**Kick-off: short belt-driven linear actuator, 45 mm class**

Our dealers sell to small machine builders who dispense, scan and load parts. These customers want a ready-made axis with a moving table, sold without a motor, and we have nothing short to offer. Longer versions, up to 2 m of stroke, will follow and should reuse the ends and the carriage.

**What it must do**
- Stroke 200 mm, running level, with a 15 kg payload at 0.5 m/s.
- Thrust 150 N for acceleration and short pushes.
- Bear 250 N sideways at table height.
- Return to a position within 0.2 mm.
- If a loaded carriage overruns the limit switch at 0.5 m/s with the power cut, it must stop undamaged.

**What it must fit**
- The customer's servo: 60 mm square face, 50 mm pilot, four M5 on a 70 mm circle, shaft 14 x 30 mm. It gives 1.27 N m continuously; the driver limits peaks to 2.2 N m.
- Beam 45 mm wide, the size by which dealers list these axes. It is fastened anywhere along its length with the M5 hammer nuts that dealers stock for 6 mm profile slots.
- Room without the motor: 500 x 140 x 70 mm. Mass up to 2.5 kg.

**Where it works**
Dry indoor workshops with light dust. Customers do their own routine service with hand tools, and it must not upset the drive's adjustment.

**Business**
We plan 500 a year. Dealers need a list price near €500, so the works cost should stay around €200, tooling included.

We have CNC mills and lathes, saws, presses, a grinding corner and an assembly bench. Our regular suppliers cover castings, forgings, sheet metal, extrusions, plastic and rubber moulding, gears, springs, heat treatment, plating, anodising and painting.

# The design

**What the motor leaves me**

The driver stops at 2.2 N m and the table needs 150 N, so the pulley's pitch radius can't exceed 2.2 / 150 = 14.7 mm. With a 5 mm round-tooth belt, 20 teeth have a radius of 15.9 mm and give only 138 N. I take 15 teeth: radius 11.94 mm, 75 mm a turn, 184 N at the torque limit. 150 N then needs 1.79 N m, and 0.5 m/s is 400 rpm. Torque and speed need no reducer, but the load's 15.5 x 0.01194² = 0.0022 kg m² at the shaft must still be checked against what the customer's servo allows.

The belt is 15 mm wide, polyurethane with steel cords, rated 950 N. With the carriage at the drive end, the short span is 46.5 mm long and the rest of the belt 681 mm, so the short one takes 184 x 681 / 728 = 172 N of the pull. I set 220 N in each span. The belt then works between 48 and 392 N and never goes slack.

At that moment the drive pulley feels 392 + 208 = 600 N. Putting the pulley straight on the motor shaft would save the coupling, but servos of this size commonly allow about 250 N at the shaft. So the pulley gets its own shaft in two 6900 bearings, 300 N each against a static rating of about 1.2 kN. A clamping jaw coupling rated 7.5 N m joins it to the motor.

**Guiding a table that may one day travel 2 m**

Free round shafts with ball bushes are cheap, but two 12 mm shafts spanning 2 m would sag 57 mm under 147 N at mid span. The guide must lie on the beam for its whole length. A profiled ball rail would do that and carry far more than 15 kg, but it needs a machined seat along the beam, and the €200 doesn't want ground rail by the metre. I choose two hardened, chromed 6 mm rods, 36 mm apart, held in seats of the extruded beam. Four bought U-groove rollers, 17 mm in diameter, run on their outer sides.

The rollers lie flat, with upright axles, which keeps the carriage low. The price is that weight loads them along their axles: 147 / 4 = 37 N each for a centred payload. Two rollers stand on fixed M5 screws. The other two hang from eccentric bushes with 0.75 mm of throw, which take out the play.

**One beam section for everything**

The beam is 6063-T6, 45 mm wide and 37.5 mm high. The upper belt run lies in an open channel 25 mm wide; the lower one returns through the hollow, 1.4 mm clear of its floor. Three slots take the hammer nuts. The rod seats leave the die 0.3 mm oversize, the rods slide in, and the lips are rolled down. The mouth is then 5.7 mm, so a 6 mm rod can't come out sideways. A longer axis changes only beam, rods and belt.

The carriage is extruded too, 84 x 78 x 23.5 mm, because its tunnel and the T-slot for the belt clamps run straight through. Its table stands 1 mm above the motor flange, so a wide tool plate passes over.

**End blocks without a casting tool**

A die-casting tool at, say, €20,000 would add €40 to each axis in the first year, a fifth of the cost aim. I mill the housings from 6061-T6 bar and use the same one at both ends; on the idler the motor face simply looks away. Both bearings sit in one 22 mm bore, cut from one side down to a shoulder, so they are in line. A wave washer of 30 N and a circlip take out the end play.

The pulley enters its pocket before its shaft, which then slides through it and drives it by a key: 2.2 N m at the 5.25 mm bore radius is 419 N, or 27 MPa on the key's flank in the aluminium hub. The pocket ends in a half round 1.4 mm outside the belt's back. That is less than the 2.06 mm tooth, so the belt can't jump there, and the same wall leads a new belt round. The pulley is toothed bar with turned flanges staked on; the shafts are ground C45.

The upper corner screws of the block lie above the beam's top and find no metal there. A 9 mm end plate takes their threads and is itself screwed to the beam. The projecting rod ends locate it, one in a round hole and one in a slot, and two dowels locate the housing on it.

The motor mount is milled in one piece, 65 mm long, with two 9 mm webs between 60 mm flanges. The two open sides give access to the coupling. A 20 mm spigot centres it on the housing.

**Holding and tightening an open belt**

Each belt end lies over seven teeth of a milled clamp plate, 392 / 7 = 56 N a tooth, under a slider. Two M3 jack screws at each end push the slider inward along the T-slot. Their nut bar bears on a stainless plate dropped into a cross slot of the carriage. Both sliders together take up 5 mm of belt. I prefer this to a moving idler, which would need a second kind of end block.

**Stops, dust and leads**

Travel between the bumpers is 212 mm, 6 mm beyond the stroke at each end. About 15.5 kg at 0.5 m/s carries 1.9 J. The moulded TPU bumpers stand out 4 mm, and I estimate that they absorb 2.5 J before the end cap lands flat on the end plate.

Oiled felts wipe the rods. They sit behind moulded PA6-GF30 end caps, which come off over the jack screws' heads, so changing felts leaves the belt tension alone. Two small moulds are affordable: each makes 1,000 pieces a year.

No cable crosses the moving joint. Limit sensors clip into the side slots, and notches in the end plates let their leads out. Two M3 holes in the carriage's flank take the flag.

**Assembly and service**

Rods go in first and the lips are rolled. The carriage, with its rollers, runs on and is adjusted. The end blocks are built aside and screwed on with plates and bumpers. With the carriage parked at one end, the clamp plates lie in the open channel. The belt is pushed in at the idler's upper window, and pulleys and half rounds carry it round. The sliders are screwed down, the carriage rolls back over them, and the jack screws set the tension. Felts, caps, motor mount and coupling follow. A new belt goes in the same way.

**Check against the brief**

- Stroke 200 mm: met, 212 mm between bumpers.
- Thrust 150 N: met in peaks, with 184 N at the belt, which leaves 34 N for friction. Continuously, 1.27 N m gives only 106 N.
- 15 kg at 0.5 m/s: the drive is sufficient, since 150 N reaches that speed in about 13 mm. Roller life under the axial load is to be tested.
- 250 N sideways: to be tested. It puts at least 125 N on each of two rollers, whose grooves are only 1 mm deep. Acting 22.5 mm above the rods, it also adds 5.6 N m of roll, about 78 N along each axle. Before release these loads must be compared with the roller maker's ratings.
- Return within 0.2 mm: to be tested.
- Overrun at 0.5 m/s: to be tested; 1.9 J against an estimated 2.5 J. The end cap takes the blow across the open T-slot, and the crushed bumper can bulge into its recesses and touch the jack screws' heads, only 1 mm deep. These screws must become 16 mm long instead of 20, which sets the heads 5 mm deep. A payload centred 50 mm above the table also pitches the carriage with a mean of 475 N x 61 mm = 29 N m, or 300 N along each axle, and more at the peak; the rollers' axial rating must cover that too. At 1 m/s the bumper isn't enough: the motor must help to brake, and the customer sets the switches about 25 mm further in at each end.
- Servo face and shaft: met, with a 60 mm flange, 50 mm pilot, four M5 on 70 mm, and a 14 mm coupling bore with room for the 30 mm shaft.
- Beam 45 mm wide, hammer nuts anywhere along it: met, with three 6.2 mm slots.
- Room: met, 450 x 126.5 x 61 mm against 500 x 140 x 70.
- Mass: about 1.9 kg estimated against 2.5 kg; to be weighed.
- Light dust: felts fitted, to be tested.
- Service with hand tools: met; felts change without touching the belt, as the caps' 6 mm holes pass the 5.5 mm screw heads.
- Longer versions: not shown yet; ends and carriage carry over, but at 2 m of stroke the lower belt run, 2.19 m at 0.5 N/m, sags 1.4 mm under 220 N, all its clearance. The belt must be set tighter there and its loads reworked.
- Cost €200: not costed; parts, labour and tooling are still to be summed. Rods with bought rollers, extruded beam and carriage, milled blocks and identical parts at both ends serve it.

Two compromises remain. The motor flange hangs 7.5 mm below the beam, so the axis needs feet or an edge to hang over. And the belt can be driven backward, so upright use needs a motor with a brake.

design.py (build123d, millimetres) builds the pieces and their assembly, and ends with product, the parts list, where each made piece names the folder of its shop programs. Its other words: bodies: what moves as one, the first standing still; joins: how the copies of a body hold; joints: a tree, each at 0 in the pose drawn; flexible: thin and springy; stops: copies that meet at the end of a range; couples: gears, screws, belts and cables; order: each copy with the way it comes from, and how far; show: about six seconds of the product at work; stands: false if it is held, hung or bolted down; mounted: what a wall, door or bench holds; set: formed after fitting; carries: the load of its use; yearly: how many are made in a year; spec: the ratings, loads, sizes and flows of such a product; tools: tool points with their payload. Part 1 of 2:

FILE: design.py
"""Belt-driven linear actuator, 45 mm class, in its short form with 200 mm stroke: a bare axis with a flange for a 60 mm servo."""

import math

from build123d import *


# X runs along the beam toward the drive. Heights count from the beam's underside; the pieces of an
# end block count X outward from the beam's end, those of the carriage from its middle.

# Threads: pitch, tap drill, clearance hole
THREAD = {2.5: (0.45, 2.05, 2.7), 3: (0.5, 2.5, 3.4), 4: (0.7, 3.3, 4.5), 5: (0.8, 4.2, 5.5)}
# ISO 4762 heads: diameter, key
CAP_HEAD = {2.5: (4.5, 2), 3: (5.5, 2.5), 4: (7, 3), 5: (8.5, 4)}
DRILL_POINT = 140
LEAD_IN = 0.3
DRAFT, ROOT_R = 1, 0.7  # mouldings: draft, and the radius of inside corners

# Beam
SIZE = 45
AXIS_Z = SIZE / 2
BEAM_L, BEAM_H = 320, 37.5
SHOULDER_Z, NECK_W = 25.5, 38
CHANNEL_W, CHANNEL_Z = 25, 26  # floor
WALL = 2
SIDE_SLOT_Z, SLOT_W, SLOT_LIP = 13.5, 6.2, 1.8  # slot 6 of the 20 mm profile series: M5 hammer nuts drop in anywhere, 800 N each at 4 N m
SLOT_MOUTHS = [Location((SIZE / 2, SIDE_SLOT_Z), 90), Location((-SIZE / 2, SIDE_SLOT_Z), -90), Location((0, 0))]
CHAMBER_W, SLOT_DEPTH = 11, 6.2
HOLLOW_W, HOLLOW_STEP = 24, (17, 20)  # the hollow narrows to this width between these heights
CORNER = 18  # corner screws, from the block's middle both ways
PORT_Y, PORT_THREAD = 16, 14  # screw ports for the end plates
PORT_HOLE = 4.8  # coarse clearance for M4: it takes up the extrusion's scatter
CORNER_HOLES = [(y, AXIS_Z + z) for y in (-CORNER, CORNER) for z in (-CORNER, CORNER)]
LOW_HOLES = [(y, z) for y, z in CORNER_HOLES if z < AXIS_Z]
HIGH_HOLES = [(y, z) for y, z in CORNER_HOLES if z > AXIS_Z]
PLATE_HOLES = [(-PORT_Y, AXIS_Z), (PORT_Y, AXIS_Z)]

# Guide rods and profiled track rollers LFR50/5-6
ROD_D, ROD_Y, ROD_Z, ROD_CHAMFER = 6, 18, 31, 0.5
ROD_L = BEAM_L + 7  # the ends locate the end plates
SEAT_PLAY, BEAD = 0.3, (0.3, 1.4)  # the rod's seat as extruded, and the bead on each lip that is rolled flat to close it
ROLLER_D, ROLLER_ROOT, ROLLER_W, ROLLER_RIM, ROLLER_HUB, AXLE = 17, 15, 8, 7, 9, 5
ROLLER_X, ROLLER_Y = 24, ROD_Y + (ROD_D + ROLLER_ROOT) / 2

# Belt and pulleys: HTD 5M, 75 mm a turn. 2.2 N m at the shaft pull 184 N, and at the end of travel the short span takes 172 of them.
# Set to 220 N a span, the belt runs between 48 and 392 N; its steel cords bear about 950.
PITCH, TEETH, BELT_W = 5, 15, 15
BELT_BACK, BELT_PLD, BELT_TOOTH = 1.17, 0.57, 2.06  # HTD 5M section
PITCH_R = TEETH * PITCH / (2 * math.pi)
PULLEY_R = PITCH_R - BELT_PLD
GROOVE_R, GROOVE_DEPTH, GROOVE_MOUTH, TIP_R = 1.55, 2.2, 3.5, 0.4  # HTD 5M groove
PULLEY_L, PULLEY_FACE, PULLEY_STEP = 20, 17, 17
PULLEY_BORE, PULLEY_PLAY = 10.5, 0.02  # H7: it passes freely over the journal and slides onto its seat
RIM_D, RIM_T, RIM_PLAY = 28, (PULLEY_L - PULLEY_FACE) / 2, 0.03
STAKE, HUB_EDGE = 0.5, 0.1  # a ring punch spreads the hub's end into the flange's countersink

# End blocks
BLOCK_L, BLOCK_CHAMFER = 65, 2
PULLEY_X = BLOCK_L / 2
CENTRES = BEAM_L + 2 * PULLEY_X
PLATE_T = 9
RELIEF_X, RELIEF_Y, RELIEF_Z, RELIEF_R = 46, 13, 11.5, 4.5
FLUTES, FLUTE_PITCH, FLUTE_W, FLUTE_DEPTH = 5, 4, 2, 0.8
# The pocket ends in a half round about the pulley. It centres the pulley for its shaft, leads a pushed belt end round,
# and lies 1.4 over the belt's back, which is less than a tooth
GUIDE_R, POCKET_W, POCKET_R = RIM_D / 2 + 0.5, 22, 3.5
POCKET_Z = (AXIS_Z - GUIDE_R, AXIS_Z + GUIDE_R)
RIM_WAY_D, RIM_WAYS = 4, [(y, AXIS_Z + z) for y in (-9.5, 9.5) for z in (-13, 13)]  # corner holes that let the pulley's flanges in
WINDOW_W, WINDOW_H, NOTCH_R = 19, 7, 1.6  # belt passages in the end plate, flush with the pocket's floor and roof
WINDOWS_Z = ((POCKET_Z[0], POCKET_Z[0] + WINDOW_H), (POCKET_Z[1] - WINDOW_H, POCKET_Z[1]))
EXIT_W = 8  # notches where a sensor's lead leaves the side slot
ROD_HOLE_D, ROD_SLOT_L, ROD_HOLE_DEPTH = 6.1, 7, 4  # one rod locates the plate, the other clocks it in a slot
SINK_D, SINK_DEPTH = 8, 4.5  # counterbore for M4
DOWEL_D, DOWEL_L = 3, 10  # ISO 2338, shut in between two blind holes
DOWELS = [(-10, 3.5), (10, 3.5)]
DOWEL_SLIP, DOWEL_DEPTH = 3.05, 6
BEARING_D, BEARING_W, BEARING_HUB = 22, 6, 13.8  # 6900
CLIP_T, CLIP_GROOVE, CLIP_SLOT, CLIP_EDGE = 1, 23, 1.1, 1.5  # DIN 472 22 x 1
CLIP_B, CLIP_LUG, CLIP_GAP, CLIP_HOLE = 2.5, 4.2, 5.1, 2
WAVE_D, WAVE_BORE, WAVE_T, WAVE_H = 21.6, 17.8, 0.3, 1.2  # wave washer, 2.06 high when free: 30 N hold the bearings on their shoulder
SHOULDER_D = 20  # in the cheek on the motor's side; it also centres the motor mount
CLIP_Y = SIZE / 2 - CLIP_EDGE - CLIP_T
BEARING_Y = CLIP_Y - WAVE_H - BEARING_W
MOUNT_THREAD = 13

# Bumpers: over their 4 mm they take a stall, or 2.5 J: the payload at 0.5 m/s. After that the end cap lands flat on the end plate.
BUMPER_W, BUMPER_OUT, BUMPER_IN, BUMPER_Z, BUMPER_PROUD = 26, 4, 12.5, 38.5, 0.5
RIB_W, RIB_L, RIB_Z = 29, 7, BUMPER_Z + NOTCH_R  # side ribs, in blind grooves of the end plate that the housing closes
BUMPER_CORE, BUMPER_WALL, BUMPER_CORE_DEPTH = (9, 3.5), 3.9, 3.5

# Shafts
SHAFT_D, SHAFT_PRESS, STUB_PLAY = 10, 0.01, 0.02  # ground: journals k6, stub h7
COLLAR_D, COLLAR_L = 13, BEARING_Y - PULLEY_L / 2
SPACER_D, SPACER_BORE, SPACER_NOSE, SPACER_RAMP = 21.4, 10.2, 0.5, 1
SHAFT_END, SHAFT_CHAMFER = 20.5, 0.5  # from the pulley's middle
KEY_B, KEY_L, KEY_SHAFT, KEY_HUB = 3, 16, 1.8, 1.4  # DIN 6885 A
KEY_FLOOR = PULLEY_BORE / 2 - KEY_SHAFT

# Motor mount: face of a 60 mm servo, pilot 50, four M5 on a 70 circle, shaft 14 x 30
FLANGE, FLANGE_T, FLANGE_R, MOUNT_L = 60, 8, 1.5, 65
PILOT_D, PILOT_DEPTH, MOTOR_PCD = 50, 12, 70
WEB_W, WEB_T, WEB_ROOT, WEB_EDGE = 35, 9, 6.5, 3.5
WEB_GROOVE_W, WEB_GROOVE_DEPTH = 5, 2
SPIGOT_H, SPIGOT_PLAY, STUB_HOLE = 3, 0.04, 16
STEP_X, STEP_DEPTH = PLATE_T + 0.5 - PULLEY_X, 0.5  # the flange stands clear of the end plate and bears on the housing alone
MOUNT_SINK = 3  # the screw heads keep clear of the coupling
MOUNT_HOLES = [(x, y) for x in (-16, 16) for y in (-7, 7)]
LIFT = FLANGE / 2 - AXIS_Z  # the flanges hang below the beam

# Jaw coupling, size 14: D30 L35
COUPLING_D, COUPLING_L, HUB_L = 30, 35, 11
JAWS, JAW_BORE, SPIDER_T, SPIDER_LEG, SPIDER_HOLE = 3, 17.5, 10, 32, 10.5
MOTOR_SHAFT, MOTOR_SHAFT_L = 14, 30
# set for the servo, though none is fitted: its shaft ends flush with the hub, 1.5 short of the spider
COUPLING_Y = SIZE / 2 + MOUNT_L - MOTOR_SHAFT_L + HUB_L - COUPLING_L
STUB_END = COUPLING_Y + HUB_L
HUB_SLIT, HUB_SCREW_AT = 1.2, (10.5, 4)
COUPLING_TURN = 30

# Carriage
CAR_L, CAR_W, CAR_Z, CAR_TOP, CAR_CHAMFER = 84, 78, 30, 53.5, 2  # the table stands 1 above the motor mount
TUNNEL_W, TUNNEL_Z = 44, BEAM_H + 1
TRAY_W, TRAY_DEPTH = 35, 1
TEE_W, TEE_Z = 30, (41.5, 48)  # T-slot for the belt sliders
ROLLER_ROOM = 19
BUSH_D, BUSH_PLAY, THROW, BUSH_TURN = 16, 0.05, 0.75, -20
BUSH_H, BUSH_SEAT = 11.7, 12  # it stays below the table
PIN_HOLE_D, PIN_HOLE_X, PIN_HOLE_DEPTH = 2.5, 5.5, 4
BUSH_Y = ROLLER_Y + THROW * math.sin(math.radians(BUSH_TURN))
BUSHES = [(x, -BUSH_Y) for x in (-ROLLER_X, ROLLER_X)]
FIXED_AXLES = [(x, ROLLER_Y) for x in (-ROLLER_X, ROLLER_X)]
SET_AXLES = [(x + THROW * math.cos(math.radians(BUSH_TURN)), -ROLLER_Y) for x, _ in BUSHES]
ROLLER_ROOMS = [(x, y) for x in (-ROLLER_X, ROLLER_X) for y in (-BUSH_Y, BUSH_Y)]
AXLE_HOLE, AXLE_L, AXLE_THREAD = 7, 20, 10
SEAT_D, SEAT_BORE, SEAT_NOSE, SEAT_H = 12, 5.1, 1, TUNNEL_Z - ROD_Z - ROLLER_W / 2  # roller spacer
TABLE_HOLES = [(sx * x, sy * y) for x, y in ((10, 28), (36.5, 31)) for sx in (-1, 1) for sy in (-1, 1)]
TABLE_THREAD = 10
FLAG_HOLES, FLAG_THREAD = [(-8, 35), (8, 35)], 6  # M3 in the far flank, for the flag that trips the host's switches

# Belt tensioners: at each end two jack screws push a slider inward; their nut bar bears on a plate in a cross slot.
# Both sliders together take up 5 mm of belt, or give 7 for fitting.
THRUST_X, THRUST_W, THRUST_T, THRUST_Z, THRUST_SLOT = 33.5, 32.5, 2, 41, 2.5
JACK_M, JACK_L, JACK_Y, JACK_Z = 3, 20, 11.5, sum(TEE_Z) / 2
JACK_X = 26
JACKS = [(-JACK_Y, JACK_Z), (JACK_Y, JACK_Z)]
BAR_W, BAR_H, BAR_T, THRUST_HOLE = 29, 6, 4, 4

# Belt clamps, seven teeth each. The slider's cheeks close on the plate's margins, metal on metal, and leave the belt a set squeeze.
# The toothed rib centres the two, and the plate's heel hands the pull to the slider
CLAMP_TEETH, CLAMP_W, CLAMP_Z, SLIDER_PLAY = 7, 23.5, CHANNEL_Z + 1, 0.2
CLAMP_L = CLAMP_TEETH * PITCH
BELT_END = PITCH  # from the carriage's middle
CLAMP_X = BELT_END + CLAMP_L / 2
LAND_Z, BACK_Z = AXIS_Z + PULLEY_R, AXIS_Z + PITCH_R + BELT_BACK
MARGIN_Z, HEEL_L, HEEL_Z = LAND_Z - GROOVE_DEPTH, 2.5, 35.5
BELT_WAY, RIB_PLAY, SQUEEZE = BELT_W + 0.5, 0.2, 0.1
CLAMP_HOLES = [(x, y) for x in (-10, 10) for y in (-9.75, 9.75)]
CLAMP_SINK_D, CLAMP_SEAT_Z, CLAMP_SCREW_L = 5, 37.5, 10
WING_W, WING_Z, WING_R = TEE_W - 2 * SLIDER_PLAY, (TEE_Z[0] + SLIDER_PLAY, TEE_Z[1] - SLIDER_PLAY), 1
WING_L = JACK_X - BELT_END

# End caps and wipers
CAP_T, CAP_W, CAP_Z, CAP_TOP, CAP_R, CAP_WALL = 8, 58, 26.5, 50.5, 5, 2
CAP_BEVEL = (3, 4)  # along the outer upper edge: back, down
CAP_CORE, CAP_CORE_Z = (4.8, 6.5), 43.75  # two cells behind the face that meets the bumper
CAP_SCREW_Y, CAP_RECESS, CAP_THREAD = 23, 7.5, 7.5
CAP_HOLE_D = 6  # the cap comes off over the jack screws' heads
FELT_Y, FELT_Z, FELT_T = (20, CAP_W / 2 - CAP_WALL), (CAP_Z + CAP_WALL, TUNNEL_Z - 0.5), CAP_T - CAP_WALL

# Each way from the middle: 212 between the bumpers, 6 beyond each end of the stroke. With the payload, limit switches at the stroke's ends
# guard up to 0.65 m/s; for faster work the host sets them further in, by 25 at 1 m/s.
TRAVEL = BEAM_L / 2 - BUMPER_OUT - (CAR_L / 2 + CAP_T)
BASE = (Align.CENTER, Align.CENTER, Align.MIN)
TOP = (Align.CENTER, Align.CENTER, Align.MAX)


def both_sides(half):
    """A closed outline from its half at positive Y."""
    return half + [(-y, z) for y, z in half[::-1]]


def point_length(d):
    return d / 2 / math.tan(math.radians(DRILL_POINT / 2))


def drilled(d, depth):
    """A blind hole down from the origin, with the drill's point."""
    with BuildPart() as hole:
        with BuildSketch(Plane.XZ):
            Polygon((0, 0), (0, -depth - point_length(d)), (d / 2, -depth), (d / 2, 0), align=None)
        revolve(axis=Axis.Z)
    return hole.part


def drill_depth(m, thread):
    """Full diameter under a blind thread: two pitches of room for the tap."""
    return thread + 2 * THREAD[m][0]


def tapped(m, thread):
    """A blind tapped hole down from the origin."""
    with BuildPart() as hole:
        add(drilled(THREAD[m][1], drill_depth(m, thread)))
        Cylinder(m / 2, thread, align=TOP)
    return hole.part


def lead_in(d, size=LEAD_IN):
    """The chamfer at the mouth of a bore that runs down from the origin."""
    return Solid.make_cone(d / 2 + size, d / 2, size, Plane(origin=(0, 0, 0), z_dir=(0, 0, -1)))


def on_end(x, way, spots):
    """Places at (y, z) on a face across X that looks along way."""
    return [Plane((x, y, z), z_dir=(way, 0, 0)) for y, z in spots]


def groove_section():
    """One HTD 5M groove: its mouth at the origin, its depth toward -X."""
    with BuildSketch() as groove:
        centre = GROOVE_R - GROOVE_DEPTH
        with BuildLine():
            Polyline((centre, GROOVE_R), (0.5, GROOVE_MOUTH / 2), (0.5, -GROOVE_MOUTH / 2), (centre, -GROOVE_R))
            ThreePointArc((centre, -GROOVE_R), (-GROOVE_DEPTH, 0), (centre, GROOVE_R))
        make_face()
    return groove.sketch


def beam_section(rolled=True):
    """As it is with the rods in, or as it leaves the die: with open seats and a bead on each lip."""
    side, port, play = SIZE / 2, THREAD[4][1], 0 if rolled else SEAT_PLAY
    with BuildSketch() as section:
        Polygon(*both_sides([(side, 0), (side, SHOULDER_Z), (NECK_W / 2, SHOULDER_Z), (NECK_W / 2, BEAM_H),
                             (CHANNEL_W / 2, BEAM_H), (CHANNEL_W / 2, CHANNEL_Z)]), align=None)
        fillet(section.vertices(), 1)
        # three T-slots
        with Locations(*SLOT_MOUTHS):
            Rectangle(SLOT_W, SLOT_DEPTH, align=(Align.CENTER, Align.MIN), mode=Mode.SUBTRACT)
            with Locations((0, (SLOT_LIP + SLOT_DEPTH) / 2)):
                RectangleRounded(CHAMBER_W, SLOT_DEPTH - SLOT_LIP, 0.4, mode=Mode.SUBTRACT)
        # the hollow that the belt returns through, its hump flush with the pocket's floor
        hump, wide = CHAMBER_W / 2 + WALL, side - SLOT_DEPTH - WALL
        with BuildSketch(mode=Mode.SUBTRACT) as hollow:
            Polygon(*both_sides([(hump, POCKET_Z[0]), (hump, WALL), (wide, WALL), (wide, HOLLOW_STEP[0]),
                                 (HOLLOW_W / 2, HOLLOW_STEP[1]), (HOLLOW_W / 2, CHANNEL_Z - WALL)]), align=None)
            fillet(hollow.vertices(), 1)
        with Locations((0, ROD_Z)):
            if not rolled:
                with GridLocations(NECK_W, ROD_D + BEAD[1], 2, 2):
                    RectangleRounded(2 * BEAD[0], BEAD[1] + BEAD[0], 0.9 * BEAD[0])
            with GridLocations(2 * ROD_Y + play, 0, 2, 1):
                Circle((ROD_D + play) / 2, mode=Mode.SUBTRACT)
        with Locations(*LOW_HOLES, *PLATE_HOLES):
            Circle(port / 2, mode=Mode.SUBTRACT)
    return section.sketch


def make_beam(rolled=True):
    with BuildPart() as beam:
        extrude(Plane.YZ * beam_section(rolled), amount=BEAM_L / 2, both=True)
        for way in (-1, 1):
            with Locations(*on_end(way * BEAM_L / 2, way, LOW_HOLES + PLATE_HOLES)):
                Cylinder(4 / 2, PORT_THREAD, align=TOP, mode=Mode.SUBTRACT)
    return beam.part


def make_guide_rod():
    with BuildPart() as rod:
        Cylinder(ROD_D / 2, ROD_L)
        chamfer(rod.edges().filter_by(GeomType.CIRCLE), ROD_CHAMFER)
    return rod.part


def block_section():
    """The square that end plate and pulley housing share."""
    with BuildSketch() as section:
        Rectangle(SIZE, SIZE, align=(Align.CENTER, Align.MIN))
        chamfer(section.vertices().group_by(Axis.Y)[-1], BLOCK_CHAMFER)
    return section.sketch


def bumper_notch():
    with BuildSketch() as notch:
        with Locations((0, SIZE)):
            RectangleRounded(BUMPER_W, 2 * (SIZE - BUMPER_Z), NOTCH_R)
    return notch.sketch


def rib_section():
    with BuildSketch() as ribs:
        with Locations((0, RIB_Z)):
            SlotOverall(RIB_W, 2 * NOTCH_R)
    return ribs.sketch


def make_end_plate():
    with BuildPart() as plate:
        with BuildSketch(Plane.YZ):
            add(block_section())
            add(bumper_notch(), mode=Mode.SUBTRACT)
            for low, high in WINDOWS_Z:
                with Locations((0, (low + high) / 2)):
                    RectangleRounded(WINDOW_W, high - low, NOTCH_R, mode=Mode.SUBTRACT)
            with Locations(*SLOT_MOUTHS[:2]):
                RectangleRounded(EXIT_W, 2 * SLOT_DEPTH, NOTCH_R, mode=Mode.SUBTRACT)
            with Locations(*LOW_HOLES, *PLATE_HOLES):
                Circle(PORT_HOLE / 2, mode=Mode.SUBTRACT)
            with Locations(*HIGH_HOLES):
                Circle(4 / 2, mode=Mode.SUBTRACT)
        extrude(amount=PLATE_T)
        extrude(Plane.YZ.offset(PLATE_T) * rib_section(), amount=-RIB_L, mode=Mode.SUBTRACT)
        with Locations(*on_end(PLATE_T, 1, PLATE_HOLES)):
            Cylinder(SINK_D / 2, SINK_DEPTH, align=TOP, mode=Mode.SUBTRACT)
        with Locations(*on_end(PLATE_T, 1, DOWELS)):
            add(drilled(DOWEL_D, DOWEL_DEPTH), mode=Mode.SUBTRACT)
            add(lead_in(DOWEL_D), mode=Mode.SUBTRACT)
        with BuildSketch(Plane.YZ):
            with Locations((-ROD_Y, ROD_Z)):
                Circle(ROD_HOLE_D / 2)
            with Locations((ROD_Y, ROD_Z)):
                SlotOverall(ROD_SLOT_L, ROD_HOLE_D)
        extrude(amount=ROD_HOLE_DEPTH, mode=Mode.SUBTRACT)
        chamfer(plate.edges(Select.LAST).group_by(Axis.X)[0], LEAD_IN)
    return plate.part


def make_pulley_housing():
    with BuildPart() as housing:
        extrude(Plane.YZ.offset(PLATE_T) * block_section(), amount=BLOCK_L - PLATE_T)
        # corner reliefs for the screw heads
        with BuildSketch(Plane.YZ.offset(RELIEF_X)):
            with Locations((0, AXIS_Z)):
                with GridLocations(2 * RELIEF_Y + SIZE, 2 * RELIEF_Z + SIZE, 2, 2):
                    RectangleRounded(SIZE, SIZE, RELIEF_R)
        extrude(amount=BLOCK_L, mode=Mode.SUBTRACT)
        # flutes along the top
        with Locations((BLOCK_L / 2, 0, SIZE)):
            with GridLocations(0, FLUTE_PITCH, 1, FLUTES):
                Box(BLOCK_L, FLUTE_W, FLUTE_DEPTH, align=TOP, mode=Mode.SUBTRACT)
        extrude(Plane.YZ * bumper_notch(), amount=BUMPER_IN, mode=Mode.SUBTRACT)
        # room for the pulley, and the half round behind it
        with BuildSketch(Plane.YZ):
            with Locations((0, AXIS_Z)):
                RectangleRounded(POCKET_W, 2 * GUIDE_R, POCKET_R)
        extrude(amount=PULLEY_X, mode=Mode.SUBTRACT)
        with Locations(*on_end(PLATE_T, -1, RIM_WAYS)):
            add(drilled(RIM_WAY_D, PULLEY_X - PLATE_T), mode=Mode.SUBTRACT)
        with Locations(Plane((PULLEY_X, 0, AXIS_Z), z_dir=(0, 1, 0))):
            Cylinder(GUIDE_R, POCKET_W, mode=Mode.SUBTRACT)
        with Locations(*on_end(PLATE_T, -1, CORNER_HOLES)):
            Cylinder(PORT_HOLE / 2, RELIEF_X, align=TOP, mode=Mode.SUBTRACT)
        with Locations(*on_end(PLATE_T, -1, DOWELS)):
            add(drilled(DOWEL_SLIP, DOWEL_DEPTH), mode=Mode.SUBTRACT)
            add(lead_in(DOWEL_SLIP), mode=Mode.SUBTRACT)
        # one bore H7 for both bearings, from the circlip's groove in the far cheek down to a shoulder
        with Locations(Plane((PULLEY_X, SIZE / 2, AXIS_Z), z_dir=(0, 1, 0))):
            Cylinder(BEARING_D / 2, SIZE / 2 + BEARING_Y + BEARING_W, align=TOP, mode=Mode.SUBTRACT)
            with Locations((0, 0, 0), (0, 0, -(SIZE + POCKET_W) / 2)):
                add(lead_in(BEARING_D), mode=Mode.SUBTRACT)
            with Locations((0, 0, -CLIP_EDGE)):
                Cylinder(CLIP_GROOVE / 2, CLIP_SLOT, align=TOP, mode=Mode.SUBTRACT)
        # pilot and threads for the motor mount; on the idler they face away
        with Locations(Plane((PULLEY_X, -SIZE / 2, AXIS_Z), x_dir=(1, 0, 0), z_dir=(0, -1, 0))):
            Cylinder(SHOULDER_D / 2, SIZE / 2, align=TOP, mode=Mode.SUBTRACT)
            add(lead_in(SHOULDER_D), mode=Mode.SUBTRACT)
            with Locations(*MOUNT_HOLES):
                add(tapped(4, MOUNT_THREAD), mode=Mode.SUBTRACT)
    return housing.part


def core_pin(plane, w, h, r, depth):
    """A drafted pocket of a moulding, with its floor's edges rounded."""
    less = depth * math.tan(math.radians(DRAFT))
    with BuildPart() as pin:
        with BuildSketch(plane):
            RectangleRounded(w, h, r)
        with BuildSketch(plane.offset(depth)):
            RectangleRounded(w - 2 * less, h - 2 * less, r - less)
        loft(ruled=True)
        fillet(pin.edges().group_by(Axis(plane.origin, plane.z_dir))[-1], ROOT_R)
    return pin.part


def bumper_cores():
    with BuildPart() as cores:
        with Locations(((BUMPER_IN - BUMPER_OUT) / 2, 0, BUMPER_Z)):
            with GridLocations(0, BUMPER_CORE[1] + BUMPER_WALL, 1, 3):
                add(core_pin(Plane.XY, *BUMPER_CORE, 1.2, BUMPER_CORE_DEPTH))
    return cores.part


def bumper_body():
    """Widest at the ribs' middle, where its mould parts."""
    with BuildPart() as body:
        with BuildSketch(Plane.XY.offset(RIB_Z)) as plan:
            with Locations(((BUMPER_IN - BUMPER_OUT) / 2, 0)):
                RectangleRounded(BUMPER_IN + BUMPER_OUT, BUMPER_W, 0.5)
        extrude(plan.sketch, amount=SIZE + BUMPER_PROUD - RIB_Z, taper=DRAFT)
        extrude(plan.sketch, amount=BUMPER_Z - RIB_Z, taper=DRAFT)
        # the lower edges clear the notch's round corners
        with BuildSketch(Plane.YZ):
            with Locations((0, BUMPER_Z + SIZE / 2)):
                RectangleRounded(BUMPER_W + 0.1, SIZE, NOTCH_R + 0.1)
        extrude(amount=SIZE, both=True, mode=Mode.INTERSECT)
        extrude(Plane.YZ.offset(PLATE_T) * rib_section(), amount=-RIB_L)
    return body.part


def make_bumper():
    with BuildPart() as bumper:
        add(bumper_body())
        add(bumper_cores(), mode=Mode.SUBTRACT)
    return bumper.part


def pulley_section():
    with BuildSketch() as section:
        Circle(PULLEY_R)
        with PolarLocations(PULLEY_R, TEETH, start_angle=90):
            add(groove_section(), mode=Mode.SUBTRACT)
        fillet([v for v in section.vertices() if abs(math.hypot(v.X, v.Y) - PULLEY_R) < 0.01], TIP_R)
    return section.sketch


def make_pulley(staked=True):
    bore, seat, end = PULLEY_BORE / 2, (PULLEY_STEP - RIM_PLAY) / 2, PULLEY_L / 2
    plain = [(seat - HUB_EDGE, end), (seat, end - HUB_EDGE)]
    spread = [(seat - 2 * STAKE, end), (seat - 1.5 * STAKE, end - STAKE), (seat - STAKE, end), (seat + STAKE, end), (seat, end - STAKE)]
    half = [(bore, end - LEAD_IN), (bore + LEAD_IN, end)] + (spread if staked else plain)
    with BuildPart() as pulley:
        extrude(pulley_section(), amount=PULLEY_FACE / 2, both=True)
        Cylinder(bore, PULLEY_L, mode=Mode.SUBTRACT)
        with BuildSketch(Plane.XZ):
            Polygon(*[(r, -z) for r, z in half], *half[::-1], align=None)
        revolve(axis=Axis.Z)
        Box(bore + KEY_HUB, KEY_B, PULLEY_L, align=(Align.MIN, Align.CENTER, Align.CENTER), mode=Mode.SUBTRACT)
    return pulley.part


def make_pulley_flange():
    with BuildPart() as flange:
        Cylinder(RIM_D / 2, RIM_T, align=BASE)
        Cylinder(PULLEY_STEP / 2, RIM_T, align=BASE, mode=Mode.SUBTRACT)
        chamfer(flange.edges().filter_by(GeomType.CIRCLE).group_by(Axis.Z)[-1], LEAD_IN)  # the side toward the belt
        with Locations(Rot(180, 0, 0)):
            add(lead_in(PULLEY_STEP, STAKE), mode=Mode.SUBTRACT)
    return flange.part


def shaft_profile(stub):
    """Half outline (r, z) of a pulley shaft; z = 0 in the pulley's middle, the collar on the side away from the motor."""
    journal, seat, collar, c = (SHAFT_D + SHAFT_PRESS) / 2, (PULLEY_BORE - PULLEY_PLAY) / 2, COLLAR_D / 2, SHAFT_CHAMFER
    back = [(0, -SHAFT_END), (journal - c, -SHAFT_END), (journal, c - SHAFT_END), (journal, -BEARING_Y),
            (collar, -BEARING_Y), (collar, -PULLEY_L / 2), (seat, -PULLEY_L / 2), (seat, PULLEY_L / 2 - 2 * c), (journal, PULLEY_L / 2 - c)]
    if not stub:
        return back + [(journal, SHAFT_END - c), (journal - c, SHAFT_END), (0, SHAFT_END)]
    r = (SHAFT_D - STUB_PLAY) / 2
    return back + [(journal, SHAFT_END), (r, SHAFT_END + c), (r, STUB_END - c), (r - c, STUB_END), (0, STUB_END)]


def pulley_shaft(stub):
    with BuildPart() as shaft:
        with BuildSketch(Plane.XZ):
            Polygon(*shaft_profile(stub), align=None)
        revolve(axis=Axis.Z)
        with BuildSketch(Plane.YZ.offset(KEY_FLOOR)):
            SlotOverall(KEY_L, KEY_B, rotation=90)
        extrude(amount=SHAFT_D, mode=Mode.SUBTRACT)
    return shaft.part


def make_drive_shaft():
    return pulley_shaft(stub=True)


def make_idler_shaft():
    return pulley_shaft(stub=False)


def make_shaft_spacer():
    """The pulley rides up its chamfer; the nose on top bears on the bearing's inner ring only."""
    with BuildPart() as spacer:
        Cylinder(SPACER_D / 2, COLLAR_L - SPACER_NOSE, align=BASE)
        chamfer(spacer.edges().group_by(Axis.Z)[0], SPACER_RAMP)
        Cylinder(COLLAR_D / 2, COLLAR_L, align=BASE)
        Cylinder(SPACER_BORE / 2, COLLAR_L, align=BASE, mode=Mode.SUBTRACT)
    return spacer.part


def make_motor_mount():
    """Z runs from the housing's cheek to the motor; Y is up."""
    half, gap = FLANGE / 2, MOUNT_L - 2 * FLANGE_T
    with BuildPart() as mount:
        with BuildSketch():
            RectangleRounded(FLANGE, FLANGE, FLANGE_R)
        extrude(amount=MOUNT_L)
        # between the flanges two webs remain: one on top
        for x0, x1, y0, y1, r in ((-half, half - WEB_T, -FLANGE, half - WEB_T, WEB_ROOT),
                                  (-half, -WEB_W / 2, -FLANGE, FLANGE, WEB_ROOT),
                                  (WEB_W / 2, half, WEB_W / 2, FLANGE, WEB_EDGE),
                                  (half - WEB_T, half, -FLANGE, -WEB_W / 2, WEB_EDGE)):
            with BuildSketch(Plane.YZ.offset(x0)):
                with Locations(((y0 + y1) / 2, MOUNT_L / 2)):
                    RectangleRounded(y1 - y0, gap, r)
            extrude(amount=x1 - x0, mode=Mode.SUBTRACT)
        for out in ((1, 0, 0), (0, 1, 0)):
            with BuildSketch(Plane(Vector(out) * half + Vector(0, 0, MOUNT_L / 2), x_dir=(0, 0, 1), z_dir=out)):
                SlotOverall(gap, WEB_GROOVE_W)
            extrude(amount=-WEB_GROOVE_DEPTH, mode=Mode.SUBTRACT)
        with Locations((STEP_X, 0, 0)):
            Box(FLANGE, FLANGE, STEP_DEPTH, align=(Align.MAX, Align.CENTER, Align.MIN), mode=Mode.SUBTRACT)
        # spigot into the housing's pilot
        Cylinder((SHOULDER_D - SPIGOT_PLAY) / 2, SPIGOT_H, align=TOP)
        chamfer(mount.edges().group_by(Axis.Z)[0], LEAD_IN)
        with BuildSketch(Plane.XY.offset(-SPIGOT_H)):
            Circle(STUB_HOLE / 2)
            with Locations(*MOUNT_HOLES):
                Circle(THREAD[4][2] / 2)
        extrude(amount=FLANGE_T + SPIGOT_H, mode=Mode.SUBTRACT)
        with Locations(*[(x, y, FLANGE_T) for x, y in MOUNT_HOLES]):
            Cylinder(SINK_D / 2, MOUNT_SINK, align=TOP, mode=Mode.SUBTRACT)
        with Locations((0, 0, MOUNT_L)):
            Cylinder(PILOT_D / 2, PILOT_DEPTH, align=TOP, mode=Mode.SUBTRACT)
            add(lead_in(PILOT_D), mode=Mode.SUBTRACT)
            with PolarLocations(MOTOR_PCD / 2, 4, start_angle=45):
                add(tapped(5, FLANGE_T + 2 * THREAD[5][0]), mode=Mode.SUBTRACT)
    return mount.part


def carriage_section():
    half = CAR_W / 2
    with BuildSketch() as section:
        Polygon(*both_sides([(TEE_W / 2, TEE_Z[1]), (TEE_W / 2, TEE_Z[0]), (CHANNEL_W / 2, TEE_Z[0]), (CHANNEL_W / 2, TUNNEL_Z),
                             (TUNNEL_W / 2, TUNNEL_Z), (TUNNEL_W / 2, CAR_Z), (half, CAR_Z), (half, CAR_TOP - CAR_CHAMFER),
                             (half - CAR_CHAMFER, CAR_TOP), (TRAY_W / 2, CAR_TOP), (TRAY_W / 2, CAR_TOP - TRAY_DEPTH)]), align=None)
        fillet(section.vertices(), 0.4)
    return section.sketch


def make_carriage():
    with BuildPart() as carriage:
        extrude(Plane.YZ * carriage_section(), amount=CAR_L / 2, both=True)
        with Locations((0, 0, CAR_TOP)):
            with Locations(*BUSHES):
                Cylinder(BUSH_D / 2, BUSH_SEAT, align=TOP, mode=Mode.SUBTRACT)
                add(lead_in(BUSH_D), mode=Mode.SUBTRACT)
                Cylinder(AXLE_HOLE / 2, CAR_TOP, align=TOP, mode=Mode.SUBTRACT)
            with Locations(*TABLE_HOLES):
                add(tapped(5, TABLE_THREAD), mode=Mode.SUBTRACT)
        # cross slots for the thrust plates
        with BuildSketch(Plane.XY.offset(THRUST_Z)):
            with GridLocations(2 * (THRUST_X + THRUST_T) - THRUST_SLOT, 0, 2, 1):
                SlotCenterToCenter(THRUST_W, THRUST_SLOT, rotation=90)
        extrude(amount=CAR_TOP, mode=Mode.SUBTRACT)
        with Locations(*[(x, y, TUNNEL_Z) for x, y in ROLLER_ROOMS]):
            Cylinder(ROLLER_ROOM / 2, TUNNEL_Z, align=TOP, mode=Mode.SUBTRACT)
        with Locations(*[Plane((x, y, TUNNEL_Z), z_dir=(0, 0, -1)) for x, y in FIXED_AXLES]):
            add(tapped(AXLE, AXLE_THREAD), mode=Mode.SUBTRACT)
        for way in (-1, 1):
            with Locations(*on_end(way * CAR_L / 2, way, [(-CAP_SCREW_Y, JACK_Z), (CAP_SCREW_Y, JACK_Z)])):
                add(tapped(3, CAP_THREAD), mode=Mode.SUBTRACT)
        with Locations(*[Plane((x, CAR_W / 2, z), z_dir=(0, 1, 0)) for x, z in FLAG_HOLES]):
            add(tapped(3, FLAG_THREAD), mode=Mode.SUBTRACT)
    return carriage.part


def make_eccentric_bush():
    """Its top is at z = 0; the thread lies off centre along X, between two holes for a pin spanner."""
    with BuildPart() as bush:
        Cylinder((BUSH_D - BUSH_PLAY) / 2, BUSH_H, align=TOP)
        chamfer(bush.edges().filter_by(GeomType.CIRCLE), LEAD_IN)
        with Locations((THROW, 0)):
            Cylinder(AXLE / 2, BUSH_H, align=TOP, mode=Mode.SUBTRACT)
        with GridLocations(2 * PIN_HOLE_X, 0, 2, 1):
            add(drilled(PIN_HOLE_D, PIN_HOLE_DEPTH), mode=Mode.SUBTRACT)
    return bush.part


def make_roller_spacer():
    """The nose on top bears on the roller's inner ring only."""
    with BuildPart() as spacer:
        Cylinder(SEAT_D / 2, SEAT_H - SEAT_NOSE, align=BASE)
        Cylinder(CAP_HEAD[AXLE][0] / 2, SEAT_H, align=BASE)
        Cylinder(SEAT_BORE / 2, SEAT_H, align=BASE, mode=Mode.SUBTRACT)
    return spacer.part


def make_thrust_plate():
    """Lies flat; Y counts up from its lower edge. The jack screws pass through it and keep it in its slot."""
    with BuildPart() as plate:
        with BuildSketch():
            RectangleRounded(THRUST_W, CAR_TOP - TRAY_DEPTH - THRUST_Z, 0.5, align=(Align.CENTER, Align.MIN))
            with Locations(*[(y, z - THRUST_Z) for y, z in JACKS]):
                Circle(THRUST_HOLE / 2, mode=Mode.SUBTRACT)
        extrude(amount=THRUST_T)
    return plate.part


def make_nut_bar():
    """Z runs along the jack screws."""
    with BuildPart() as bar:
        Box(BAR_W, BAR_H, BAR_T, align=TOP)
        with GridLocations(2 * JACK_Y, 0, 2, 1):
            Cylinder(JACK_M / 2, BAR_T, align=TOP, mode=Mode.SUBTRACT)
    return bar.part


def make_belt_slider():
    """X counts outward from the clamp's middle. The wings run in the carriage's T-slot; the low tail passes under the nut bar."""
    with BuildPart() as slider:
        with BuildSketch(Plane.XY.offset(MARGIN_Z)):
            Rectangle(CLAMP_L, CLAMP_W)
        extrude(amount=CLAMP_SEAT_Z - MARGIN_Z)
        with Locations((0, 0, BACK_Z - SQUEEZE)):
            Box(CLAMP_L, BELT_WAY, CLAMP_L, align=TOP, mode=Mode.SUBTRACT)
        chamfer(slider.edges().filter_by(Axis.X).group_by(Axis.Z)[0].sort_by(Axis.Y)[1:3], LEAD_IN)
        with Locations(((WING_L - CLAMP_L) / 2, 0, CLAMP_SEAT_Z)):
            Box(WING_L, CLAMP_W, WING_Z[0] - CLAMP_SEAT_Z, align=BASE)
        with BuildSketch(Plane.XY.offset(WING_Z[0])):
            with Locations(((WING_L - CLAMP_L) / 2, 0)):
                RectangleRounded(WING_L, WING_W, WING_R)
        extrude(amount=WING_Z[1] - WING_Z[0])
        # notches down to the seats of the inner screws
        with BuildSketch(Plane.XY.offset(CLAMP_SEAT_Z)):
            with Locations(*[(x, 2 * y) for x, y in CLAMP_HOLES[:2]]):
                SlotCenterToCenter(2 * CLAMP_HOLES[1][1], CLAMP_SINK_D, rotation=90)
        extrude(amount=WING_Z[1], mode=Mode.SUBTRACT)
        with Locations(*[(x, y, CLAMP_SEAT_Z) for x, y in CLAMP_HOLES]):
            Cylinder(THREAD[2.5][2] / 2, CLAMP_SCREW_L, align=TOP, mode=Mode.SUBTRACT)
    return slider.part


def clamp_section():
    """The toothed rib, along the belt and up. It begins at the first groove's middle: no tooth bears on its inner flank."""
    with BuildSketch() as section:
        with Locations((CLAMP_L / 2, CLAMP_Z)):
            Rectangle(CLAMP_L - PITCH / 2, LAND_Z - CLAMP_Z, align=(Align.MAX, Align.MIN))
        with Locations(*[Location(((k - CLAMP_TEETH // 2) * PITCH, LAND_Z), 90) for k in range(CLAMP_TEETH)]):
            add(groove_section(), mode=Mode.SUBTRACT)
        fillet(section.vertices().group_by(Axis.Y)[-1].sort_by(Axis.X)[:-1], TIP_R)
    return section.sketch


def make_clamp_plate():
    with BuildPart() as plate:
        with Locations((0, 0, CLAMP_Z)):
            Box(CLAMP_L, CLAMP_W, MARGIN_Z - CLAMP_Z, align=BASE)
        with Locations((-(CLAMP_L + HEEL_L) / 2, 0, CLAMP_Z)):
            Box(HEEL_L, CLAMP_W, HEEL_Z - CLAMP_Z, align=BASE)
        extrude(Plane.XZ * clamp_section(), amount=(BELT_WAY - RIB_PLAY) / 2, both=True)
        with Locations(*[(x, y, CLAMP_Z) for x, y in CLAMP_HOLES]):
            Cylinder(2.5 / 2, CLAMP_SCREW_L, align=BASE, mode=Mode.SUBTRACT)
    return plate.part


def cap_recess():
    """One recess seats the cap's own screw and takes the jack screw's head, over which it is open to the top."""
    low, inner = JACK_Z - CAP_RECESS / 2, JACK_Y - CAP_RECESS / 2
    with BuildPart() as recess:
        with BuildSketch(Plane.YZ.offset(CAP_T)) as outline:
            Polygon((inner, low), (CAP_SCREW_Y + CAP_RECESS / 2, low), (CAP_SCREW_Y + CAP_RECESS / 2, low + CAP_RECESS), (inner + CAP_RECESS, low + CAP_RECESS),
                    (inner + CAP_RECESS, CAP_TOP + CAP_RECESS), (inner, CAP_TOP + CAP_RECESS), align=None)
            fillet(outline.vertices().sort_by_distance((inner + CAP_RECESS, low + CAP_RECESS, 0))[0], ROOT_R)
            fillet([v for v in outline.vertices() if v.Y < low + 0.01 or v.X > CAP_SCREW_Y], 3)
        extrude(amount=CAP_WALL - CAP_T, taper=DRAFT)
        fillet(recess.edges().group_by(Axis.X)[0], ROOT_R)
        mirror(about=Plane.XZ)
    return recess.part


def cap_body():
    """The end cap's outside; X counts from the carriage's end. Its flat face meets the bumper."""
    with BuildPart() as body:
        with BuildSketch(Plane.YZ) as outline:
            Polygon(*both_sides([(TUNNEL_W / 2, TUNNEL_Z), (TUNNEL_W / 2, CAP_Z), (CAP_W / 2, CAP_Z), (CAP_W / 2, CAP_TOP)]), align=None)
            fillet(outline.vertices().group_by(Axis.Y)[-1], CAP_R)
            fillet([v for v in outline.vertices() if v.Y < TUNNEL_Z + 0.01], ROOT_R)
        extrude(amount=CAP_T, taper=DRAFT)
        with BuildSketch(Plane.XZ):
            Polygon((CAP_T, CAP_TOP - CAP_BEVEL[1]), (CAP_T, CAP_TOP), (CAP_T - CAP_BEVEL[0], CAP_TOP), align=None)
        extrude(amount=CAP_W, both=True, mode=Mode.SUBTRACT)
        add(cap_recess(), mode=Mode.SUBTRACT)
        with Locations(*on_end(CAP_T, 1, JACKS)):
            Cylinder(CAP_HOLE_D / 2, CAP_T, align=TOP, mode=Mode.SUBTRACT)
        with Locations(*on_end(CAP_WALL, 1, [(-CAP_SCREW_Y, JACK_Z), (CAP_SCREW_Y, JACK_Z)])):
            Cylinder(THREAD[3][2] / 2, 2 * CAP_WALL, mode=Mode.SUBTRACT)
    return body.part


def cap_cores():
    """The cells behind the face, and the pockets for the felts."""
    with BuildPart() as cores:
        with Locations(*[(0, side * (CAP_CORE[0] + CAP_WALL) / 2, CAP_CORE_Z) for side in (-1, 1)]):
            add(core_pin(Plane.YZ, *CAP_CORE, 1.2, CAP_T - CAP_WALL - ROOT_R))
        with Locations(*[(0, side * sum(FELT_Y) / 2, sum(FELT_Z) / 2) for side in (-1, 1)]):
            add(core_pin(Plane.YZ, FELT_Y[1] - FELT_Y[0], FELT_Z[1] - FELT_Z[0], 1, FELT_T))
    return cores.part


def make_end_cap():
    with BuildPart() as cap:
        add(cap_body())
        add(cap_cores(), mode=Mode.SUBTRACT)
    return cap.part


def make_wiper():
    """Oiled felt; it is drawn 1 into the rod that it presses on."""
    with BuildPart() as felt:
        with BuildSketch():
            RectangleRounded(FELT_Y[1] - FELT_Y[0], FELT_Z[1] - FELT_Z[0], 1)
        extrude(amount=FELT_T)
    return felt.part


# Bought parts

def on_belt(s, h):
    """The point s along the pitch line from the carriage's middle toward the drive, and h outside it."""
    wrap, r = math.pi * PITCH_R, PITCH_R + h
    s += CENTRES / 2
    lap, s = divmod(s, CENTRES + wrap)
    turn = max(s - CENTRES, 0) / PITCH_R
    x, y = min(s, CENTRES) - CENTRES / 2 + r * math.sin(turn), r * math.cos(turn)
    return (-x, -y) if lap % 2 else (x, y)


BELT_L = 2 * CENTRES + TEETH * PITCH - 2 * BELT_END


def make_belt():
    """Open belt in the XY plane, teeth inward, both ends at the carriage."""
    land, end, wrap = -BELT_PLD, BELT_END + BELT_L, math.pi * PITCH_R
    root, flank = 1.65, (1.42, land - 0.95)  # HTD 5M tooth
    edges, last = [], on_belt(BELT_END, land)
    for k in range(round(BELT_L / PITCH)):
        s = BELT_END + (k + 0.5) * PITCH
        foot, left, right = on_belt(s - root, land), on_belt(s - flank[0], flank[1]), on_belt(s + flank[0], flank[1])
        edges += [Edge.make_line(last, foot), Edge.make_line(foot, left), Edge.make_three_point_arc(left, on_belt(s, land - BELT_TOOTH), right)]
        last = on_belt(s + root, land)
        edges.append(Edge.make_line(right, last))
    back = [on_belt(lap * (CENTRES + wrap) + CENTRES / 2 + k * wrap / 2, BELT_BACK) for lap in (0, 1) for k in range(3)]
    with BuildPart() as belt:
        with BuildLine() as smooth:
            Polyline(last, on_belt(end, land), on_belt(end, BELT_BACK), back[5])
            ThreePointArc(*back[3:])
            Line(back[3], back[2])
            ThreePointArc(*back[:3])
            Polyline(back[0], on_belt(BELT_END, BELT_BACK), on_belt(BELT_END, land))
        extrude(Pos(0, 0, -BELT_W / 2) * Face(Wire(edges + smooth.edges())), amount=BELT_W, dir=(0, 0, 1))
    return belt.part


def ring(outside, bore, width):
    with BuildPart() as part:
        Cylinder(outside / 2, width, align=BASE)
        Cylinder(bore / 2, width, align=BASE, mode=Mode.SUBTRACT)
    return part.part


def make_bearing_inner():
    return ring(BEARING_HUB, SHAFT_D, BEARING_W)


def make_bearing_outer():
    with BuildPart() as outer:
        add(ring(BEARING_D, BEARING_HUB, BEARING_W))
        chamfer(outer.edges().filter_by(GeomType.CIRCLE).sort_by(SortBy.RADIUS)[-2:], LEAD_IN)
    return outer.part


def make_roller_inner():
    return ring(ROLLER_HUB, AXLE, ROLLER_W)


def make_roller_outer():
    with BuildPart() as roller:
        with Locations((0, 0, ROLLER_W / 2)):
            Cylinder(ROLLER_D / 2, ROLLER_RIM)
            Cylinder(ROLLER_HUB / 2, ROLLER_RIM, mode=Mode.SUBTRACT)
            Torus((ROLLER_ROOT + ROD_D) / 2, ROD_D / 2, mode=Mode.SUBTRACT)
            with Locations((0, 0, -ROLLER_RIM / 2), (0, 0, ROLLER_RIM / 2)):  # the seals lie below the faces
                Cylinder(ROLLER_D / 2 - 2, 0.8, mode=Mode.SUBTRACT)
    return roller.part


def make_circlip():
    outer = CLIP_GROOVE / 2
    reach, across = outer - CLIP_LUG + CLIP_HOLE, CLIP_GAP / 2 + CLIP_HOLE
    turn = math.asin(across / reach)
    with BuildPart() as clip:
        with BuildSketch() as flat:
            Circle(outer + CLIP_B)
            with Locations((0, -0.2 * CLIP_B)):
                Circle(outer - 0.8 * CLIP_B, mode=Mode.SUBTRACT)
            with Locations(Location((0, 0, 0), (0, 0, math.degrees(turn)))):
                with Locations((-CLIP_GAP / 4, -outer)):
                    Rectangle(2 * CLIP_HOLE + CLIP_GAP / 2, 2 * CLIP_LUG)
            mirror(about=Plane.YZ)
            Circle(outer, mode=Mode.INTERSECT)
            Rectangle(CLIP_GAP, 2 * outer, align=(Align.CENTER, Align.MAX), mode=Mode.SUBTRACT)
            fillet(flat.vertices(), 0.2 * CLIP_B)
            with Locations(*[(side * across, -reach * math.cos(turn)) for side in (-1, 1)]):
                Circle(CLIP_HOLE / 2, mode=Mode.SUBTRACT)
        extrude(amount=CLIP_T)
    return clip.part


def make_wave_washer():
    """Three waves, at its working height."""
    rise, turns = (WAVE_H - WAVE_T) / 2, [math.radians(10 * k) for k in range(36)]
    rims = [Edge.make_spline([(d / 2 * math.cos(a), d / 2 * math.sin(a), rise * (1 + math.cos(3 * a))) for a in turns], periodic=True) for d in (WAVE_BORE, WAVE_D)]
    with BuildPart() as washer:
        extrude(Face.make_surface_from_curves(*rims), amount=WAVE_T, dir=(0, 0, 1))
    return washer.part


def make_key():
    with BuildPart() as key:
        with BuildSketch():
            SlotOverall(KEY_L, KEY_B)
        extrude(amount=KEY_B)
        chamfer(key.edges().filter_by(Plane.XY), 0.2)
    return key.part


def make_dowel():
    with BuildPart() as dowel:
        Cylinder(DOWEL_D / 2, DOWEL_L, align=BASE)
        chamfer(dowel.edges().filter_by(GeomType.CIRCLE), LEAD_IN)
    return dowel.part


def make_screw(m, length):
    head, key = CAP_HEAD[m]
    with BuildPart() as screw:
        Cylinder(head / 2, m, align=BASE)
        Cylinder(m / 2, length, align=TOP)
        chamfer(screw.edges().group_by(Axis.Z)[0] + screw.edges().group_by(Axis.Z)[-1], 0.1 * m)
        with BuildSketch(Plane.XY.offset(m)):
            RegularPolygon(key / 2, 6, major_radius=False)
        extrude(amount=-0.55 * m, mode=Mode.SUBTRACT)
    return screw.part


def sectors(count, angle, start):
    """Wedges between the jaws' bore and the coupling's outside."""
    with BuildSketch() as wedges:
        with PolarLocations(0, count, start_angle=start):
            side = COUPLING_D * math.tan(math.radians(angle / 2))
            Polygon((0, 0), (COUPLING_D, -side), (COUPLING_D, side), align=None)
        Circle(COUPLING_D / 2, mode=Mode.INTERSECT)
        Circle(JAW_BORE / 2, mode=Mode.SUBTRACT)
    return wedges.sketch


HUB_SCREW = Plane((*HUB_SCREW_AT, HUB_L / 2), z_dir=(0, 1, 0))


def make_coupling_hub(bore):
    with BuildPart() as hub:
        add(ring(COUPLING_D, bore, HUB_L))
        chamfer(hub.edges().group_by(Axis.Z)[0], 0.5)
        extrude(Plane.XY.offset(HUB_L) * sectors(JAWS, 180 / JAWS - SPIDER_LEG, 180), amount=(COUPLING_L + SPIDER_T) / 2 - HUB_L)
        Box(COUPLING_D, HUB_SLIT, HUB_L, align=(Align.MIN, Align.CENTER, Align.MIN), mode=Mode.SUBTRACT)
        with Locations(HUB_SCREW):
            Cylinder(3, COUPLING_D, align=BASE, mode=Mode.SUBTRACT)
            Cylinder(THREAD[3][2] / 2, HUB_SCREW_AT[1], align=TOP, mode=Mode.SUBTRACT)
            Cylinder(3 / 2, COUPLING_D, align=TOP, mode=Mode.SUBTRACT)
    return hub.part


def make_coupling_spider():
    with BuildPart() as spider:
        with BuildSketch():
            add(sectors(2 * JAWS, SPIDER_LEG, 90 / JAWS))
            Circle(JAW_BORE / 2)
            Circle(SPIDER_HOLE / 2, mode=Mode.SUBTRACT)
        extrude(amount=SPIDER_T / 2, both=True)
    return spider.part

if __name__ == "__main__":
    base = Pos(0, 0, LIFT)
    turns = (Rot(0, 0, 0), Rot(0, 0, 180))
    ends = [base * turn * Pos(BEAM_L / 2, 0, 0) for turn in turns]  # drive, idler
    shafts = [end * Pos(PULLEY_X, 0, AXIS_Z) * Rot(90, 0, 0) for end in ends]  # Z toward the motor's side at the drive, away from it at the idler
    cheeks = [shaft * Rot(0, flip, 0) for shaft in shafts for flip in (0, 180)]
    halves = [base * turn for turn in turns]  # the carriage's two ends
    outward = Rot(0, 90, 0)
    mount = shafts[0] * Pos(0, 0, SIZE / 2)
    coupling = shafts[0] * Pos(0, 0, COUPLING_Y + COUPLING_L / 2) * Rot(0, 0, COUPLING_TURN)
    hubs = [coupling * Rot(0, flip, 0) * Pos(0, 0, -COUPLING_L / 2) for flip in (0, 180)]
    axles = [base * Pos(x, y, ROD_Z - ROLLER_W / 2) for x, y in SET_AXLES + FIXED_AXLES]

    beam, guide_rod, end_plate, housing, bumper = make_beam(), make_guide_rod(), make_end_plate(), make_pulley_housing(), make_bumper()
    pulley, pulley_flange, shaft_spacer = make_pulley(), make_pulley_flange(), make_shaft_spacer()
    drive_shaft, idler_shaft, motor_mount = make_drive_shaft(), make_idler_shaft(), make_motor_mount()
    carriage, bush, roller_spacer = make_carriage(), make_eccentric_bush(), make_roller_spacer()
    nut_bar, thrust_plate = make_nut_bar(), make_thrust_plate()
    slider, clamp_plate, end_cap, wiper = make_belt_slider(), make_clamp_plate(), make_end_cap(), make_wiper()
    belt, circlip, wave_washer, key, dowel = make_belt(), make_circlip(), make_wave_washer(), make_key(), make_dowel()
    bearing_inner, bearing_outer, roller_inner, roller_outer = make_bearing_inner(), make_bearing_outer(), make_roller_inner(), make_roller_outer()
    drive_hub, motor_hub, spider = make_coupling_hub(SHAFT_D), make_coupling_hub(MOTOR_SHAFT), make_coupling_spider()
    m4x16, m4x45, m4x55, jack_screw = make_screw(4, 16), make_screw(4, 45), make_screw(4, 55), make_screw(JACK_M, JACK_L)
    axle_screw, clamp_screw, m3x8, m3x12 = make_screw(AXLE, AXLE_L), make_screw(2.5, CLAMP_SCREW_L), make_screw(3, 8), make_screw(3, 12)

    assembly = Compound(children=[
        base * beam,  # Beam-1
        *[base * Pos(0, side * ROD_Y, ROD_Z) * outward * guide_rod for side in (-1, 1)],  # Guide rod
        *[end * end_plate for end in ends],  # End plate
        *[end * Pos(PLATE_T - SINK_DEPTH, y, z) * outward * m4x16 for end in ends for y, z in PLATE_HOLES],  # Plate screw
        *[end * Pos(PLATE_T - DOWEL_L / 2, y, z) * outward * dowel for end in ends for y, z in DOWELS],  # Dowel
        *[end * bumper for end in ends],  # Bumper
        *[end * housing for end in ends],  # Pulley housing
        *[end * Pos(RELIEF_X, y, z) * outward * m4x45 for end in ends for y, z in HIGH_HOLES],  # Upper housing screw
        *[end * Pos(RELIEF_X, y, z) * outward * m4x55 for end in ends for y, z in LOW_HOLES],  # Lower housing screw
        shafts[0] * drive_shaft,  # Drive shaft-1
        shafts[1] * idler_shaft,  # Idler shaft-1
        *[shaft * Pos(KEY_FLOOR, 0, 0) * outward * key for shaft in shafts],  # Key
        *[shaft * pulley for shaft in shafts],  # Pulley
        *[cheek * Pos(0, 0, -PULLEY_L / 2) * pulley_flange for cheek in cheeks],  # Pulley flange
        *[shaft * Pos(0, 0, PULLEY_L / 2) * shaft_spacer for shaft in shafts],  # Shaft spacer
        *[cheek * Pos(0, 0, BEARING_Y) * bearing_inner for cheek in cheeks],  # Bearing inner ring
        *[cheek * Pos(0, 0, BEARING_Y) * bearing_outer for cheek in cheeks],  # Bearing outer ring
        *[cheek * Pos(0, 0, CLIP_Y - WAVE_H) * Rot(0, 0, -90) * wave_washer for cheek in cheeks[1::2]],  # Wave washer
        *[cheek * Pos(0, 0, CLIP_Y) * Rot(0, 0, 180) * circlip for cheek in cheeks[1::2]],  # Circlip
        base * Pos(0, 0, AXIS_Z) * Rot(90, 0, 0) * belt,  # Belt-1
        mount * motor_mount,  # Motor mount-1
        *[mount * Pos(x, y, FLANGE_T - MOUNT_SINK) * m4x16 for x, y in MOUNT_HOLES],  # Mount screw
        hubs[0] * drive_hub,  # Coupling drive hub-1
        hubs[1] * motor_hub,  # Coupling motor hub-1
        coupling * spider,  # Coupling spider-1
        *[hub * HUB_SCREW.location * m3x12 for hub in hubs],  # Coupling screw
        base * carriage,  # Carriage-1
        *[base * Pos(x, y, CAR_TOP - BUSH_SEAT + BUSH_H) * Rot(0, 0, BUSH_TURN) * bush for x, y in BUSHES],  # Eccentric bush
        *[axle * Pos(0, 0, ROLLER_W + SEAT_H) * Rot(180, 0, 0) * roller_spacer for axle in axles],  # Roller spacer
        *[axle * roller_inner for axle in axles],  # Roller inner ring
        *[axle * roller_outer for axle in axles],  # Roller outer ring
        *[axle * Rot(180, 0, 0) * axle_screw for axle in axles],  # Axle screw
        *[half * Pos(CLAMP_X, 0, 0) * slider for half in halves],  # Belt slider
        *[half * Pos(CLAMP_X, 0, 0) * clamp_plate for half in halves],  # Clamp plate
        *[half * Pos(CLAMP_X + x, y, CLAMP_SEAT_Z) * clamp_screw for half in halves for x, y in CLAMP_HOLES],  # Clamp screw
        *[half * Plane.YZ.offset(THRUST_X).location * Pos(0, JACK_Z, 0) * nut_bar for half in halves],  # Nut bar
        *[half * Plane.YZ.offset(THRUST_X).location * Pos(0, THRUST_Z, 0) * thrust_plate for half in halves],  # Thrust plate
        *[half * Pos(JACK_X + JACK_L, y, z) * outward * jack_screw for half in halves for y, z in JACKS],  # Jack screw
        *[half * Pos(CAR_L / 2, 0, 0) * end_cap for half in halves],  # End cap
        *[half * Plane.YZ.offset(CAR_L / 2).location * Pos(side * sum(FELT_Y) / 2, sum(FELT_Z) / 2, 0) * wiper for half in halves for side in (-1, 1)],  # Wiper
        *[half * Pos(CAR_L / 2 + CAP_WALL, side * CAP_SCREW_Y, JACK_Z) * outward * m3x8 for half in halves for side in (-1, 1)],  # Cap screw
    ])


def copies(name, *numbers):
    return [f"{name}-{n}" for n in numbers]


def made(name, material, finish):
    return {"folder": name.lower().replace(" ", "_"), "material": material, "finish": finish}


def put(names, way=None, travel=None):
    return {"put": names, "from": way, "travel": travel} if way else {"put": names}


def block_steps(n, shaft, way):
    """One end block, built aside and filled from its far cheek; way is 1 for the drive and -1 for the idler.
    The key finds its way while the shaft still slides freely; only the last 8 mm press the journal into the first bearing, whose inner ring rests on a sleeve."""
    near, far, front, back = 2 * n - 1, 2 * n, [0, -way, 0], [0, way, 0]
    return [
        {"group": f"pulley {n}", "steps": [put(copies("Pulley", n)), put(copies("Pulley flange", near), back, 10), put(copies("Pulley flange", far), front, 10)]},
        {"group": f"shaft {n}", "steps": [put([shaft]), put(copies("Key", n), [way, 0, 0], 10), put([f"Bearing inner ring-{far}", f"Bearing outer ring-{far}"], back, 15)]},
        {"group": f"block {n}", "steps": [
            put(copies("Pulley housing", n)),
            put([f"Bearing inner ring-{near}", f"Bearing outer ring-{near}"], back, 50),
            put(copies("Shaft spacer", n), back, 45),
            put([f"@pulley {n}"], [-way, 0, 0], 45),
            put([f"@shaft {n}"], back, 75),
            put(copies("Wave washer", n), back, 10),
            put(copies("Circlip", n), back, 10)]}]


def end_steps(n, way):
    out, pair = [way, 0, 0], (2 * n - 1, 2 * n)
    return [put(copies("End plate", n), out, 15), put(copies("Plate screw", *pair), out, 25), put(copies("Dowel", *pair), out, 12),
            put(copies("Bumper", n), out, 20), put([f"@block {n}"], out, 25),
            put(copies("Upper housing screw", *pair) + copies("Lower housing screw", *pair), out, 80)]


def belt_steps():
    """With the carriage parked at one end, the clamp plates are laid in the open channel. The belt is pushed in at the idler's upper window;
    each pulley and its half round carry it on, and both ends are laid in the plates against their heels. The carriage then rolls back over the closed clamps."""
    rolling = ["Carriage-1", *copies("Eccentric bush", 1, 2), *[c for name in ("Roller spacer", "Roller inner ring", "Roller outer ring", "Axle screw") for c in copies(name, *FOUR)]]
    parked = {"aside": {name: [TRAVEL, 0, 0] for name in rolling}}
    return [*[put(copies("Clamp plate", n), UP, 30) | parked for n in (1, 2)],
            {"put": ["Belt-1"], "in_place": "threaded"},
            *[put(copies("Belt slider", n), UP, 30) | parked for n in (1, 2)],
            put(copies("Clamp screw", *range(1, 9)), UP, 30) | parked]


def tension_steps(n, way):
    out, pair = [way, 0, 0], (2 * n - 1, 2 * n)
    return [put(copies("Nut bar", n), out, 20), put(copies("Thrust plate", n), UP, 15), put(copies("Jack screw", *pair), out, 30),
            put(copies("Wiper", *pair), out, 10), put(copies("End cap", n), out, 15), put(copies("Cap screw", *pair), out, 20)]


BLACK, UP, DOWN, ALONG = "#161616 black anodised", [0, 0, 1], [0, 0, -1], [1, 0, 0]
COUPLING = "clamping jaw coupling size 14, D30 L35, bores 10 and 14, 7.5 N m"
ROLLER = "U-groove track roller bearing LFR50/5-6, 5 x 17 x 8, sealed, for a 6 mm rod"
HUB_THREAD = [{"male": False, "d": 3, "pitch": 0.5, "from": [HUB_SCREW_AT[0], -HUB_SLIT / 2, HUB_L / 2], "to": [HUB_SCREW_AT[0], -10, HUB_L / 2]}]
LEAD = TEETH * PITCH
FOUR = (1, 2, 3, 4)

# The axis is sold bare: motor, driver, limit sensors and their cables belong to the host machine.
product = {
    "name": "Belt-driven linear actuator, 45 mm, 200 mm stroke",
    "yearly": 500,
    "pieces": {
        "Beam": {**made("Beam", "aluminium 6063-T6", "anodised aluminium"), "set": True},
        "Pulley": {**made("Pulley", "aluminium 6061-T6", "aluminium"), "set": True},
        **{name: made(name, material, finish) for name, material, finish in (
            ("Guide rod", "hardened shaft steel", "chrome"),
            ("End plate", "aluminium 6061-T6", BLACK),
            ("Pulley housing", "aluminium 6061-T6", BLACK),
            ("Bumper", "TPU", "#a9b0b8 plastic"),
            ("Pulley flange", "aluminium 6061-T6", "aluminium"),
            ("Drive shaft", "steel C45", "bright steel"),
            ("Idler shaft", "steel C45", "bright steel"),
            ("Shaft spacer", "stainless steel 303", "stainless steel"),
            ("Motor mount", "aluminium 6061-T6", BLACK),
            ("Carriage", "aluminium 6063-T6", BLACK),
            ("Eccentric bush", "stainless steel 303", "stainless steel"),
            ("Roller spacer", "stainless steel 303", "stainless steel"),
            ("Belt slider", "aluminium 6061-T6", "aluminium"),
            ("Clamp plate", "aluminium 6061-T6", "aluminium"),
            ("Nut bar", "stainless steel 303", "stainless steel"),
            ("Thrust plate", "stainless steel 304", "stainless steel"),
            ("End cap", "PA6-GF30", "black plastic"),
            ("Wiper", "felt", "dark grey felt"))},
